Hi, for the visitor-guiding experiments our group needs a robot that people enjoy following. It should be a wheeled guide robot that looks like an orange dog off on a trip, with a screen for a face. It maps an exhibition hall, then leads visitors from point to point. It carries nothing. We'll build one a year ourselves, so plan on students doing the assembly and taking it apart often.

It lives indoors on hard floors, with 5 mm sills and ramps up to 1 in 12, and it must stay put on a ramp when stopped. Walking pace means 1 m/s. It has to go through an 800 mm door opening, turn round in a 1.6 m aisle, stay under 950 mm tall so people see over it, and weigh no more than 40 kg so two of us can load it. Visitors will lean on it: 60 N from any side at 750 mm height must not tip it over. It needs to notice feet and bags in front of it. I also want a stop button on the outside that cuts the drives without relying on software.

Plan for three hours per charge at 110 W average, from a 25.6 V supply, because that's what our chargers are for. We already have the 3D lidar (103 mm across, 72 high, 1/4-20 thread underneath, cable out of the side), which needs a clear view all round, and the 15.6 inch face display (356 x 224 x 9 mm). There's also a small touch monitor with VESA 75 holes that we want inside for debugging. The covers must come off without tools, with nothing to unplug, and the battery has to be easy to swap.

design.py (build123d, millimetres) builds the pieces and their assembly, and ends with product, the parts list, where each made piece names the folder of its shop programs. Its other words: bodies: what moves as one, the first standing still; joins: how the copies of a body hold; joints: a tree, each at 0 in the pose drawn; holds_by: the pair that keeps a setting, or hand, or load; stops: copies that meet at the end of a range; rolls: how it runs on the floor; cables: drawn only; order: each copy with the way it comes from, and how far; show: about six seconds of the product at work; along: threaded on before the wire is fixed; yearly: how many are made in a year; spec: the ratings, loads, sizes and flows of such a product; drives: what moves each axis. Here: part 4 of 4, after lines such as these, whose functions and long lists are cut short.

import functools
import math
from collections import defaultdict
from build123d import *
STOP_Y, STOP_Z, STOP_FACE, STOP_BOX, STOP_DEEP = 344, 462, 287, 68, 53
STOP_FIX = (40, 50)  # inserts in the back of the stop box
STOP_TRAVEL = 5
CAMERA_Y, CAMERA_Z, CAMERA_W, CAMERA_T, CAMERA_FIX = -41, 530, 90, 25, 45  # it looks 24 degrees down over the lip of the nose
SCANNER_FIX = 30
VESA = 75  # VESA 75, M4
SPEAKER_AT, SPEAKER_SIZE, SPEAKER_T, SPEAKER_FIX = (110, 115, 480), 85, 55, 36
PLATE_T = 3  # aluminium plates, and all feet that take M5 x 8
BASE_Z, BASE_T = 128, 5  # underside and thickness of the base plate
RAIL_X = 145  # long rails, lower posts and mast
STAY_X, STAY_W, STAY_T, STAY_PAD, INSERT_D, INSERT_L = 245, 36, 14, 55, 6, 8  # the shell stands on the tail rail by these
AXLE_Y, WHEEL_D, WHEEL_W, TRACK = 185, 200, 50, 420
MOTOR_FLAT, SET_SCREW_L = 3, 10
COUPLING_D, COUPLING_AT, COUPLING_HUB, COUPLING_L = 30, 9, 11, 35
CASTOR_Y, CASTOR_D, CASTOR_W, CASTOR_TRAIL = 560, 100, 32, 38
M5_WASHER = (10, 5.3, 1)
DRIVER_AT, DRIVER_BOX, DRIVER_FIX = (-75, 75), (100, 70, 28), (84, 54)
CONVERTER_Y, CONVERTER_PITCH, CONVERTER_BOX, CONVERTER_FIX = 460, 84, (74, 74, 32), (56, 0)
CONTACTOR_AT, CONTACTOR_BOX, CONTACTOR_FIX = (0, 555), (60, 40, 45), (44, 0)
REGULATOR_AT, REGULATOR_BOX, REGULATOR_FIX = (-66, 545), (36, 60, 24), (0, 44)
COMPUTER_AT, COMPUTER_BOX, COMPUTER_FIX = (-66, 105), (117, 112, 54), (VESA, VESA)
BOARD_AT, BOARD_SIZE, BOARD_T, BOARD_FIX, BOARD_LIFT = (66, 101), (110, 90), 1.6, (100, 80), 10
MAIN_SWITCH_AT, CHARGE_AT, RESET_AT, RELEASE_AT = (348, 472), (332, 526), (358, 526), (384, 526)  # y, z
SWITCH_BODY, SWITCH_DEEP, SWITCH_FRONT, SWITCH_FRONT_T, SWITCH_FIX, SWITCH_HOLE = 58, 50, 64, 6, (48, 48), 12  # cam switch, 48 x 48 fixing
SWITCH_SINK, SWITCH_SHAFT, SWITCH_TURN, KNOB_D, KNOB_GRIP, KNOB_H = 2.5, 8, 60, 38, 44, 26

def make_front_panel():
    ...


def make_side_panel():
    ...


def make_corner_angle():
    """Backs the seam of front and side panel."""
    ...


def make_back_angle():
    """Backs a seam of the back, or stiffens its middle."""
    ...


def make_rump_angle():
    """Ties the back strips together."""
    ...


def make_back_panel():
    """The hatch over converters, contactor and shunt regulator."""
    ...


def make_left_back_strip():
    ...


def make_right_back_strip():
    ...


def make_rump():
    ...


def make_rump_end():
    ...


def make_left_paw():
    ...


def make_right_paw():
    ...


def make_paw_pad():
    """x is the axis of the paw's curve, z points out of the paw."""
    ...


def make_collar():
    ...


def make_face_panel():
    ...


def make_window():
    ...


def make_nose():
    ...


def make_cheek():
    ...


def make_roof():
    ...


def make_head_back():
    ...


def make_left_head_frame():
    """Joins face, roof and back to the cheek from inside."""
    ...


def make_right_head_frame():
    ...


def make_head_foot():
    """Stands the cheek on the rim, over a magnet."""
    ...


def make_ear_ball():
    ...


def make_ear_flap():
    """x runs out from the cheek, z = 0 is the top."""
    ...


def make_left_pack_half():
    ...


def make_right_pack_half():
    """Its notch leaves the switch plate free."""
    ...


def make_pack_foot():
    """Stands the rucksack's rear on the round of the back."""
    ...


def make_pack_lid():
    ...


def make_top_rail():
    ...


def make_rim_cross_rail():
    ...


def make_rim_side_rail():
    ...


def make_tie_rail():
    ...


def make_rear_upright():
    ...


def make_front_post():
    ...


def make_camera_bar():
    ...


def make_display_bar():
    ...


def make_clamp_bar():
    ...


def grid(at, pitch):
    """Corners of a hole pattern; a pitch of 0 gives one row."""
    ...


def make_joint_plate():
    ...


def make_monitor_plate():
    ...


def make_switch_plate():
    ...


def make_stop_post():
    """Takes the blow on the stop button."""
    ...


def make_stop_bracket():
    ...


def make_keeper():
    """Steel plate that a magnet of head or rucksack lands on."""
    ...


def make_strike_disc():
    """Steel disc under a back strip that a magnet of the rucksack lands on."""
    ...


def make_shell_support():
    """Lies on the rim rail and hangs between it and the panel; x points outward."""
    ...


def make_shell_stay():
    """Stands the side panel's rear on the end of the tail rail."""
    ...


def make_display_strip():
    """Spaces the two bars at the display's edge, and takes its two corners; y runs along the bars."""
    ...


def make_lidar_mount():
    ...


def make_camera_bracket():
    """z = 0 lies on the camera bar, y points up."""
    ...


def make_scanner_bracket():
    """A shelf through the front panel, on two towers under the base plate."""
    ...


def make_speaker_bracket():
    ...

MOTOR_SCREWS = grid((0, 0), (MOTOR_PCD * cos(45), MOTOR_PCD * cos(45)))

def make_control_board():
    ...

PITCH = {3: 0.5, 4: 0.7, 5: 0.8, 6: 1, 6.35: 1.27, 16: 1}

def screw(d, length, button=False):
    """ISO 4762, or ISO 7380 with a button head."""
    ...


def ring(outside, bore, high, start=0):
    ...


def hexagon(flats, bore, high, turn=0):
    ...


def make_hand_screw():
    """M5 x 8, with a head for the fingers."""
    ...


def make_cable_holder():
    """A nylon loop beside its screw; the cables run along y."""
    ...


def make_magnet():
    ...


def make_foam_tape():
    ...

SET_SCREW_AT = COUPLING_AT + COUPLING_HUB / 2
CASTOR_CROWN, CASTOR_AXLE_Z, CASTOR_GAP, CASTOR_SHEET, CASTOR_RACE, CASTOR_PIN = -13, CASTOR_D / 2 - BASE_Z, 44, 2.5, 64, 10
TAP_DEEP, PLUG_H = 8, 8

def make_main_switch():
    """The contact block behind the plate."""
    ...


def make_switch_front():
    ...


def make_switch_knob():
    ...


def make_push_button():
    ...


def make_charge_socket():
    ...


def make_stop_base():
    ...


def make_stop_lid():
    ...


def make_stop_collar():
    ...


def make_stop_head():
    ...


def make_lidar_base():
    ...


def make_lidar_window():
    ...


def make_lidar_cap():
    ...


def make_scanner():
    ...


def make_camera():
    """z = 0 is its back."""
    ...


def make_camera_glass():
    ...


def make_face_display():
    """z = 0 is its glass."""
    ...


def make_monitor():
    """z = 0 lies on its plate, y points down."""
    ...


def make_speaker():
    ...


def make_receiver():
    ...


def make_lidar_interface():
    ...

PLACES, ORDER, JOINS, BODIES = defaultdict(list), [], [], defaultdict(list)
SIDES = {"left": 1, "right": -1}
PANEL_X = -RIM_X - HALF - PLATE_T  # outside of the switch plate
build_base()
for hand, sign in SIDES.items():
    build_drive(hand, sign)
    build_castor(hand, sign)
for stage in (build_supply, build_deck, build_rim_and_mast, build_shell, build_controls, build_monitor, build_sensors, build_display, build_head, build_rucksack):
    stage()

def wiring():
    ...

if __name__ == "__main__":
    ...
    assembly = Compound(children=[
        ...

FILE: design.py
        *[place * hexagon(5.5, 3, BOARD_LIFT, 30) for place in PLACES["Standoff"]],  # Standoff
        *[place * screw(4, 8, True) for place in PLACES["Button screw M4x8"]],  # Button screw M4x8
        *[place * screw(3, 8, True) for place in PLACES["Button screw M3x8"]],  # Button screw M3x8
        PLACES["Control board"][0] * make_control_board(),  # Control board-1
        *[place * screw(3, 6, True) for place in PLACES["Button screw M3x6"]],  # Button screw M3x6
        *[place * make_rim_cross_rail() for place in PLACES["Rim cross rail"]],  # Rim cross rail
        *[place * make_rim_side_rail() for place in PLACES["Rim side rail"]],  # Rim side rail
        PLACES["Top rail"][0] * make_top_rail(),  # Top rail-1
        *[place * make_tie_rail() for place in PLACES["Tie rail"]],  # Tie rail
        *[place * make_cable_holder() for place in PLACES["Cable holder"]],  # Cable holder
        PLACES["Front panel"][0] * make_front_panel(),  # Front panel-1
        PLACES["Back panel"][0] * make_back_panel(),  # Back panel-1
        PLACES["Left back strip"][0] * make_left_back_strip(),  # Left back strip-1
        PLACES["Right back strip"][0] * make_right_back_strip(),  # Right back strip-1
        *[place * make_back_angle() for place in PLACES["Back angle"]],  # Back angle
        PLACES["Rump angle"][0] * make_rump_angle(),  # Rump angle-1
        PLACES["Rump"][0] * make_rump(),  # Rump-1
        *[place * make_rump_end() for place in PLACES["Rump end"]],  # Rump end
        *[place * make_side_panel() for place in PLACES["Side panel"]],  # Side panel
        *[place * make_shell_support() for place in PLACES["Shell support"]],  # Shell support
        *[place * make_corner_angle() for place in PLACES["Corner angle"]],  # Corner angle
        *[place * make_shell_stay() for place in PLACES["Shell stay"]],  # Shell stay
        *[place * ring(INSERT_D, 5, INSERT_L, -INSERT_L) for place in PLACES["Insert"]],  # Insert
        PLACES["Left paw"][0] * make_left_paw(),  # Left paw-1
        *[place * make_paw_pad() for place in PLACES["Paw pad"]],  # Paw pad
        PLACES["Right paw"][0] * make_right_paw(),  # Right paw-1
        *[place * make_strike_disc() for place in PLACES["Strike disc"]],  # Strike disc
        *[place * screw(5, 30, True) for place in PLACES["Button screw M5x30"]],  # Button screw M5x30
        *[place * make_hand_screw() for place in PLACES["Hand screw"]],  # Hand screw
        PLACES["Collar"][0] * make_collar(),  # Collar-1
        *[place * make_stop_post() for place in PLACES["Stop post"]],  # Stop post
        PLACES["Stop bracket"][0] * make_stop_bracket(),  # Stop bracket-1
        PLACES["Stop base"][0] * make_stop_base(),  # Stop base-1
        PLACES["Stop lid"][0] * make_stop_lid(),  # Stop lid-1
        PLACES["Stop collar"][0] * make_stop_collar(),  # Stop collar-1
        PLACES["Stop head"][0] * make_stop_head(),  # Stop head-1
        PLACES["Switch plate"][0] * make_switch_plate(),  # Switch plate-1
        PLACES["Main switch"][0] * make_main_switch(),  # Main switch-1
        PLACES["Switch front"][0] * make_switch_front(),  # Switch front-1
        PLACES["Switch knob"][0] * make_switch_knob(),  # Switch knob-1
        PLACES["Charge socket"][0] * make_charge_socket(),  # Charge socket-1
        PLACES["Reset button"][0] * make_push_button(),  # Reset button-1
        PLACES["Release button"][0] * make_push_button(),  # Release button-1
        *[place * hexagon(19, 16, 2.5) for place in PLACES["Panel nut"]],  # Panel nut
        *[place * make_rear_upright() for place in PLACES["Rear upright"]],  # Rear upright
        PLACES["Monitor plate"][0] * make_monitor_plate(),  # Monitor plate-1
        PLACES["Monitor"][0] * make_monitor(),  # Monitor-1
        *[place * make_front_post() for place in PLACES["Front post"]],  # Front post
        PLACES["Camera bar"][0] * make_camera_bar(),  # Camera bar-1
        PLACES["Camera bracket"][0] * make_camera_bracket(),  # Camera bracket-1
        PLACES["Camera"][0] * make_camera(),  # Camera-1
        PLACES["Camera glass"][0] * make_camera_glass(),  # Camera glass-1
        *[place * screw(3, 10) for place in PLACES["Socket screw M3x10"]],  # Socket screw M3x10
        PLACES["Receiver"][0] * make_receiver(),  # Receiver-1
        PLACES["Speaker bracket"][0] * make_speaker_bracket(),  # Speaker bracket-1
        PLACES["Speaker"][0] * make_speaker(),  # Speaker-1
        PLACES["Lidar interface"][0] * make_lidar_interface(),  # Lidar interface-1
        PLACES["Lidar mount"][0] * make_lidar_mount(),  # Lidar mount-1
        PLACES["Lidar base"][0] * make_lidar_base(),  # Lidar base-1
        PLACES["Lidar window"][0] * make_lidar_window(),  # Lidar window-1
        PLACES["Lidar cap"][0] * make_lidar_cap(),  # Lidar cap-1
        PLACES["Lidar screw"][0] * screw(6.35, 19),  # Lidar screw-1

        PLACES["Scanner bracket"][0] * make_scanner_bracket(),  # Scanner bracket-1
        PLACES["Scanner"][0] * make_scanner(),  # Scanner-1
        *[place * screw(3, 12) for place in PLACES["Socket screw M3x12"]],  # Socket screw M3x12
        *[place * ring(*M5_WASHER) for place in PLACES["Washer M5"]],  # Washer M5
        *[place * screw(5, 45) for place in PLACES["Socket screw M5x45"]],  # Socket screw M5x45
        *[place * make_display_bar() for place in PLACES["Display bar"]],  # Display bar
        *[place * make_foam_tape() for place in PLACES["Foam tape"]],  # Foam tape
        *[place * make_joint_plate() for place in PLACES["Joint plate"]],  # Joint plate
        *[place * make_display_strip() for place in PLACES["Display strip"]],  # Display strip
        PLACES["Face display"][0] * make_face_display(),  # Face display-1
        *[place * make_clamp_bar() for place in PLACES["Clamp bar"]],  # Clamp bar
        *[place * screw(5, 40, True) for place in PLACES["Button screw M5x40"]],  # Button screw M5x40
        PLACES["Face panel"][0] * make_face_panel(),  # Face panel-1
        PLACES["Window"][0] * make_window(),  # Window-1
        PLACES["Nose"][0] * make_nose(),  # Nose-1
        PLACES["Roof"][0] * make_roof(),  # Roof-1
        PLACES["Left head frame"][0] * make_left_head_frame(),  # Left head frame-1
        PLACES["Right head frame"][0] * make_right_head_frame(),  # Right head frame-1
        PLACES["Head back"][0] * make_head_back(),  # Head back-1
        *[place * make_cheek() for place in PLACES["Cheek"]],  # Cheek
        *[place * make_head_foot() for place in PLACES["Head foot"]],  # Head foot
        *[place * make_ear_ball() for place in PLACES["Ear ball"]],  # Ear ball
        *[place * make_ear_flap() for place in PLACES["Ear flap"]],  # Ear flap
        *[place * make_keeper() for place in PLACES["Keeper"]],  # Keeper
        *[place * make_magnet() for place in PLACES["Magnet"]],  # Magnet
        PLACES["Left pack half"][0] * make_left_pack_half(),  # Left pack half-1
        PLACES["Right pack half"][0] * make_right_pack_half(),  # Right pack half-1
        PLACES["Pack lid"][0] * make_pack_lid(),  # Pack lid-1
        *[place * make_pack_foot() for place in PLACES["Pack foot"]],  # Pack foot
    ])


def made(material, finish, *names):
    return {name: {"folder": name.lower().replace(" ", "_"), "material": material, "finish": finish} for name in names}


def bought(what, material, finish, grams, **more):
    return {"bought": what, "material": material, "finish": finish, "grams": grams, **more}


def tapped(d, points, start=0, end=TAP_DEEP):
    return [{"male": False, "d": d, "pitch": PITCH[d], "from": [x, y, start], "to": [x, y, end]} for x, y in points]


def screwed_down(what, finish, grams, fix, d, material="plastic"):
    return bought(what, material, finish, grams, threads=tapped(d, grid((0, 0), fix)))


def in_panel(what, finish, grams, material="plastic"):
    return bought(what, material, finish, grams, threads=[{"male": True, "d": 16, "pitch": PITCH[16], "from": [0, 0, 0], "to": [0, 0, -15]}])


ORANGE, PALE_ORANGE, AMBER, CREAM = "#f5850f", "#f9a445", "#f0a020", "#f7edcf"
GEAR_MOTOR = "planetary gear motor 42 mm, 24 V 60 W, 25:1, 120 rpm, 3.8 N m, with 24 V spring brake of 0.14 N m and 500-pulse encoder"
COUPLING = "jaw coupling 30 x 35, 7.5 N m"
WHEEL = "wheel 200 x 50, solid rubber tyre on a dished aluminium rim, bore 24, 3 holes on 44, 100 kg"
CASTOR = "plate castor with a 100 x 32 grey rubber wheel, 128 high, holes 80 x 60, 70 kg"
LIDAR = "3D lidar, 16 channels, 12 V 8 W"
DEPTH_CAMERA = "stereo depth camera, USB 5 V 3 W"
STOP_STATION = "emergency stop station 68 x 68, 40 mm head, two NC contacts 24 V 3 A"
SWITCH_HANDLE = "front plate 64 x 64 with detent knob for a rotary cam switch, 0-1 at 60 degrees"
ONE = [(0, 0)]

product = {
    "name": "Dog-styled guide robot",
    "yearly": 1,
    "pieces": {
        **made("ABS", f"{ORANGE} plastic", "Front panel", "Side panel", "Back panel", "Left back strip", "Right back strip", "Rump", "Rump end", "Face panel", "Cheek", "Roof", "Head back", "Head foot"),
        **made("ABS", f"{PALE_ORANGE} plastic", "Nose"),
        **made("acrylic", "dark grey clear", "Window"),
        **made("foam", "#1590f0 plastic", "Collar"),
        **made("PA12", f"{ORANGE} paint", "Left paw", "Right paw", "Ear flap"),
        **made("PA12", "dark grey plastic", "Left head frame", "Right head frame"),
        **made("PA12", f"{CREAM} paint", "Paw pad", "Ear ball"),
        **made("PA12", f"{AMBER} paint", "Left pack half", "Right pack half"),
        **made("PA12", "#c8202c paint", "Pack lid"),
        **made("aluminium 6063-T6", "aluminium", "Long rail", "Tail rail", "Cross bar", "Lower post", "Mast upright", "Top rail", "Rim cross rail", "Rim side rail", "Rear upright", "Front post", "Camera bar", "Display bar"),
        **made("aluminium 6063-T6", "black anodised aluminium", "Tie rail", "Clamp bar", "Stop post"),
        **made("aluminium 5052-H32", "aluminium", "Base plate", "Battery tray", "Computer strap", "Joint plate", "Clamp disc"),
        **made("aluminium 5052-H32", "black anodised aluminium", "Deck", "Monitor plate", "Switch plate", "Stop bracket"),
        **made("mild steel S235", "zinc steel", "Keeper", "Strike disc", "End cap"),
        **made("ABS", "white plastic", "Shell support", "Shell stay", "Corner angle", "Back angle", "Rump angle", "Pack foot"),
        **made("acetal (POM)", "black plastic", "Skid", "Side skid"),
        **made("PETG", "white plastic", "Camera bracket"),
        **made("PETG", "black plastic", "Display strip", "Scanner bracket", "Speaker bracket"),
        **made("PETG", "#f25a14 plastic", "Lidar mount"),
        **made("aluminium 6061-T6", "aluminium", "Motor flange", "Bearing block", "Wheel hub"),
        **made("steel C45", "blackened steel", "Axle", "Spacer"),
        **made("FR4", "green", "Control board"),

        "Frame screw": {"bought": "ISO7380 M5x8"},
        **{f"Button screw {size}": {"bought": f"ISO7380 {size}"} for size in ("M3x6", "M3x8", "M4x8", "M4x10", "M4x12", "M5x10", "M5x25", "M5x30", "M5x40")},
        **{f"Socket screw {size}": {"bought": f"ISO4762 {size}"} for size in ("M3x10", "M3x12", "M4x10", "M5x14", "M5x16", "M5x45", "M6x16", "M8x20")},
        "Set screw": {"bought": "ISO4026 M4x10"},
        "Washer M5": {"bought": "ISO7089 M5"},
        "Washer M8": {"bought": "ISO7089 M8"},
        "Lock nut M8": {"bought": "ISO7040 M8"},
        "Clinch nut": {"bought": "CLINCH M5"},
        "Clinch nut M4": {"bought": "CLINCH M4"},
        "Insert": {"bought": "INSERT M5x8"},
        "Dowel": {"bought": "ISO2338 4x12"},
        "Magnet": {"bought": "MAGNET 20x3"},
        "Bearing inner ring": {"bought": "BEARING 6001"},
        "Bearing outer ring": {"bought": "BEARING 6001"},
        "Hammer nut": bought("self-holding hammer nut with sprung ball for profile 20, slot 6, M5, steel", "mild steel", "zinc steel", 1, threads=tapped(5, ONE, 1.3, -3.1)),
        "Corner bracket": bought("corner bracket 28 x 28 for profile 20, with locating tabs for slot 6, die-cast", "aluminium", "aluminium", 10),
        "Coupling key": bought("square-ended parallel key DIN6885 B 4 x 4 x 10, steel C45", "steel C45", "bright steel", 1.25),
        "Wheel key": bought("square-ended parallel key DIN6885 B 4 x 4 x 16, steel C45", "steel C45", "bright steel", 2),
        "Circlip": bought("bore circlip DIN 472 28 x 1.2, groove 29.4 x 1.3", "spring steel", "blackened spring steel", 1.8, flexible=True),
        "Standoff": bought("hexagon standoff M3 x 10, female-female, 5.5 across flats, brass", "brass", "brass", 1.8, threads=tapped(3, ONE, 0, BOARD_LIFT / 2) + tapped(3, ONE, BOARD_LIFT, BOARD_LIFT / 2)),
        "Panel nut": bought("thin panel nut M16x1, hexagon 19, 2.5 thick, brass", "brass", "nickel", 2.6, threads=tapped(16, ONE, 0, 2.5)),
        "Hand screw": bought("knurled hand screw M5 x 8, head 16 x 10, steel", "steel", "zinc steel", 13, threads=[{"male": True, "d": 5, "pitch": PITCH[5], "from": [0, 0, 0], "to": [0, 0, -8]}]),
        "Lidar screw": bought("socket cap screw 1/4-20 x 3/4", "steel", "zinc steel", 7, threads=[{"male": True, "d": 6.35, "pitch": PITCH[6.35], "from": [0, 0, 0], "to": [0, 0, -19]}]),
        "Base grommet": bought("rubber grommet for a 35 mm hole, 35 x 28, 5 mm panel", "rubber", "black rubber", 6, flexible=True),
        "Deck grommet": bought("rubber grommet for a 35 mm hole, 35 x 28, 3 mm panel", "rubber", "black rubber", 5, flexible=True),
        "Foam tape": bought("self-adhesive foam tape 4 x 4, 140 long, EPDM", "foam", "black rubber", 0.33),
        "Cable holder": bought("cable holder, 22 mm loop, for an M5 screw, nylon", "PA6", "black plastic", 3),
        "Battery strap": bought("hook-and-loop strap 25 x 600", "fabric", "black fabric", 14, flexible=True),

        "Gearbox": bought(GEAR_MOTOR, "steel", "steel", 300, threads=tapped(4, MOTOR_SCREWS, 0, -TAP_DEEP)),
        "Motor": bought(GEAR_MOTOR, "steel", "zinc steel", 380),
        "Brake": bought(GEAR_MOTOR, "steel", "blackened steel", 150),
        "Encoder": bought(GEAR_MOTOR, "plastic", "black plastic", 20),
        "Motor shaft": bought(GEAR_MOTOR, "steel", "bright steel", 12),
        "Coupling motor hub": bought(f"hub of a {COUPLING}, D-bore 8 x 7, set screw M4, steel C45", "steel C45", "blackened steel", 68,
                                     threads=[{"male": False, "d": 4, "pitch": PITCH[4], "from": [COUPLING_D / 2, 0, SET_SCREW_AT], "to": [MOTOR_FLAT, 0, SET_SCREW_AT]}]),
        "Coupling axle hub": bought(f"hub of a {COUPLING}, bore 12, keyway 4", "aluminium", "aluminium", 22),
        "Coupling spider": bought(f"spider of a {COUPLING}, 92 Shore A", "TPU", "red plastic", 5),
        "Wheel rim": bought(WHEEL, "aluminium", "black paint", 380),
        "Tyre": bought(WHEEL, "rubber", "black rubber", 720),
        "Castor plate": bought(CASTOR, "zinc steel", "zinc steel", 295),
        "Castor fork": bought(CASTOR, "zinc steel", "zinc steel", 304),
        "Castor wheel": bought(CASTOR, "rubber", "grey", 208),

        "Battery": bought("LiFePO4 battery 25.6 V 15 Ah, case 181 x 77 x 167 with carrying handle, with protection board, balancer, thermistor, and blade fuses of 20 A (output) and 7.5 A (charging)", "plastic", "#2a4a8a plastic", 3800),
        "Main switch": bought("rotary cam switch 0-1, 2 pole, 32 V 32 A, contact block 58 x 58", "plastic", "black plastic", 170, threads=tapped(4, grid((0, 0), SWITCH_FIX), -PLATE_T, -PLATE_T - TAP_DEEP)),
        "Switch front": bought(SWITCH_HANDLE, "plastic", "light grey plastic", 20),
        "Switch knob": bought(SWITCH_HANDLE, "plastic", "black plastic", 16),
        "Charge socket": in_panel("charging socket GX16, 3 pole, 7 A", "nickel", 15, "zinc"),
        "Reset button": in_panel("push button 16 mm, NO, 24 V 1 A", "blue plastic", 12),
        "Release button": in_panel("push button 16 mm, 2 NO, momentary, 24 V 1 A", "white plastic", 14),
        "Fuse block": bought("fuse block, 6 ways with ground bus, 32 V, blade fuses 15, 7.5, 3, 2 and 2 A", "plastic", "black plastic", 130),
        "Safety relay": bought("emergency stop relay 24 V 2 W, for a battery supply of 16.8 to 30 V, two channels with cross-fault detection, monitored reset, feedback loop, 2 NO 6 A, with screw lugs", "plastic", "dark grey plastic", 180),
        "Contactor": screwed_down("contactor 30 A DC, coil 24 V 2 W, with mirror contact", "black plastic", 160, CONTACTOR_FIX, 4),
        "Shunt regulator": screwed_down("shunt regulator for a 24 V drive, clamps at 31 V, with brake resistor 3 ohm, in a finned aluminium case", "aluminium", 75, REGULATOR_FIX, 4, "aluminium"),
        "Motor driver": screwed_down("dual DC motor driver 24 V, 2 x 10 A, PWM, direction and enable, current limit, in a finned aluminium case", "black anodised aluminium", 220, DRIVER_FIX, 4, "aluminium"),
        **{f"Converter {volts} V": screwed_down(f"DC-DC converter 24 V to {volts} V {amps} A, in a finned aluminium case", "aluminium", 260, CONVERTER_FIX, 4, "aluminium") for volts, amps in ((5, 5), (19, 6), (12, 3))},
        "Computer": screwed_down("mini computer 19 V 65 W with fan, VESA 75", "dark grey plastic", 650, COMPUTER_FIX, 4),
        "USB hub": bought("powered USB hub, 5 V 3 A", "plastic", "black plastic", 70),
        "Inertial sensor": bought("inertial sensor, 9 axes, I2C, 5 V 0.1 W", "plastic", "red plastic", 15),
        "Stop base": screwed_down(STOP_STATION, "black plastic", 80, STOP_FIX, 4),
        "Stop lid": bought(STOP_STATION, "plastic", "#f2c511 plastic", 35),
        "Stop collar": bought(STOP_STATION, "plastic", "black plastic", 20),
        "Stop head": bought(STOP_STATION, "plastic", "#d8203a plastic", 15),
        "Lidar base": bought(LIDAR, "aluminium", "#c8ccd0 paint", 330, threads=tapped(6.35, ONE, 0, 9)),
        "Lidar window": bought(LIDAR, "plastic", "black plastic", 380),
        "Lidar cap": bought(LIDAR, "aluminium", "#c8ccd0 paint", 120),
        "Lidar interface": bought("lidar interface box, 12 V 1 A with fuse, Ethernet", "plastic", "white plastic", 70),
        "Scanner": screwed_down("2D laser scanner, USB 5 V 2.5 W", "black plastic", 160, (SCANNER_FIX, SCANNER_FIX), 3),
        "Camera": bought(DEPTH_CAMERA, "aluminium", "aluminium", 68, threads=tapped(3, grid((0, 0), (CAMERA_FIX, 0)), 0, 4.5)),
        "Camera glass": bought(DEPTH_CAMERA, "glass", "black plastic", 4),
        "Face display": bought("portable display 15.6 inch, USB-C 5 V 8 W", "glass", "black plastic", 780),
        "Monitor": screwed_down("touch monitor 13.3 inch, USB-C 5 V 7 W, VESA 75", "black plastic", 850, (VESA, VESA), 4),  # for service, with the rucksack off
        "Speaker": screwed_down("active speaker, USB 5 V 3 W", "white plastic", 220, (SPEAKER_FIX, 0), 4),
        "Receiver": bought("radio receiver, USB 5 V 1 W", "plastic", "white plastic", 60),
    },
    "bodies": {"frame": ["Base plate-1"], **BODIES},
    "joins": JOINS,
    "joints": [
        *[joint for name, side in SIDES.items() for joint in (
            {"name": f"{name} wheel", "type": "hinge", "on": "frame", "moves": f"{name} wheel", "at": [side * TRACK / 2, AXLE_Y, WHEEL_D / 2], "axis": [1, 0, 0]},
            {"name": f"{name} swivel", "type": "hinge", "on": "frame", "moves": f"{name} fork", "at": [side * RAIL_X, CASTOR_Y, BASE_Z + CASTOR_CROWN], "axis": [0, 0, 1]},
            {"name": f"{name} castor", "type": "hinge", "on": f"{name} fork", "moves": f"{name} castor wheel", "at": [side * RAIL_X, CASTOR_Y + CASTOR_TRAIL, CASTOR_D / 2], "axis": [1, 0, 0]})],
        {"name": "stop", "type": "slide", "on": "frame", "moves": "stop head", "at": [STOP_FACE, STOP_Y, STOP_Z], "axis": [-1, 0, 0], "range": [0, STOP_TRAVEL], "holds_by": ["Stop head-1", "Stop collar-1"]},
        {"name": "main switch", "type": "hinge", "on": "frame", "moves": "switch knob", "at": [PANEL_X, *MAIN_SWITCH_AT], "axis": [1, 0, 0], "range": [0, SWITCH_TURN], "holds_by": ["Switch knob-1", "Switch front-1"]},
    ],
    "stops": [{"joint": "stop", "at": STOP_TRAVEL, "between": ["Stop head-1", "Stop collar-1"]},
              *[{"joint": "main switch", "at": at, "between": ["Switch knob-1", "Switch front-1"]} for at in (0, SWITCH_TURN)]],
    "drives": [{"joint": f"{name} wheel", "by": [f"Gearbox-{k}", f"Motor shaft-{k}"], "rated": 3.8, "peak": 6, "speed": 720, "brake": True} for k, name in enumerate(SIDES, 1)],
    "rolls": {"along": [0, -1, 0], "wheels": [wheel for k, name in enumerate(SIDES, 1) for wheel in ([f"{name} wheel", f"Tyre-{k}"], [f"{name} castor", f"Castor wheel-{k}"])]},
    # Rails. Each lead carries its return.
    #   25.6 V, fuse 20 A on the battery, 2 x 2.5 mm2: battery - main switch - fuse block; the charging socket goes to the battery's own input, fuse 7.5 A.
    #     The charger's plug grounds the socket's third pin, and the control board then keeps the drives off.
    #   25.6 V drives, fuse 15 A, 2 x 1.5 mm2: fuse block - contactor - shunt regulator - motor driver - both motors (3.3 A rated, limited to 5.2 A each).
    #     With the contactor open, the shunt regulator takes what the motors feed back (27 J from full speed), and holds the rail under 31 V.
    #   19 V 6 A, fuse 7.5 A: converter - computer, which feeds face display, monitor, camera and scanner over USB.
    #   12 V 3 A, fuse 2 A: converter - lidar interface - lidar; its data go to the computer by Ethernet.
    #   5 V 5 A, fuse 2 A: converter - USB hub - speaker, receiver, and the control board's link.
    #   25.6 V control, fuse 3 A: control board, with its own 5 V for the microcontroller, both encoders and the inertial sensor, and the safety relay.
    # The control board sends PWM and direction to the driver, and has a switched output for each brake and for the contactor's coil.
    # These three and the driver's enable are fed through the safety relay's two contacts in series. Each contact of the stop button is one channel
    # of that relay, which closes again only on the reset button, and only if the contactor's mirror contact shows that it had dropped.
    # While the release button is held, it feeds the two brakes alone, so that a stopped robot can be wheeled away.
    "cables": wiring(),
    "order": ORDER,
    "show": [
        {"move": {"main switch": SWITCH_TURN}, "seconds": 0.4},
        {"light": True, "seconds": 0.3},
        {"move": {"roll": 700}, "seconds": 2.5},
        {"move": {"left swivel": 180, "right swivel": -180}, "seconds": 1},
        {"move": {"roll": 0}, "seconds": 2},
        {"move": {"stop": STOP_TRAVEL}, "seconds": 0.5},
    ],
    "spec": {
        "grams": 30000,
        "volts": 25.6, "watts": 110, "run_hours": 3,
        "mates": [["Monitor plate-1", "VESA 75"]],
    },
}
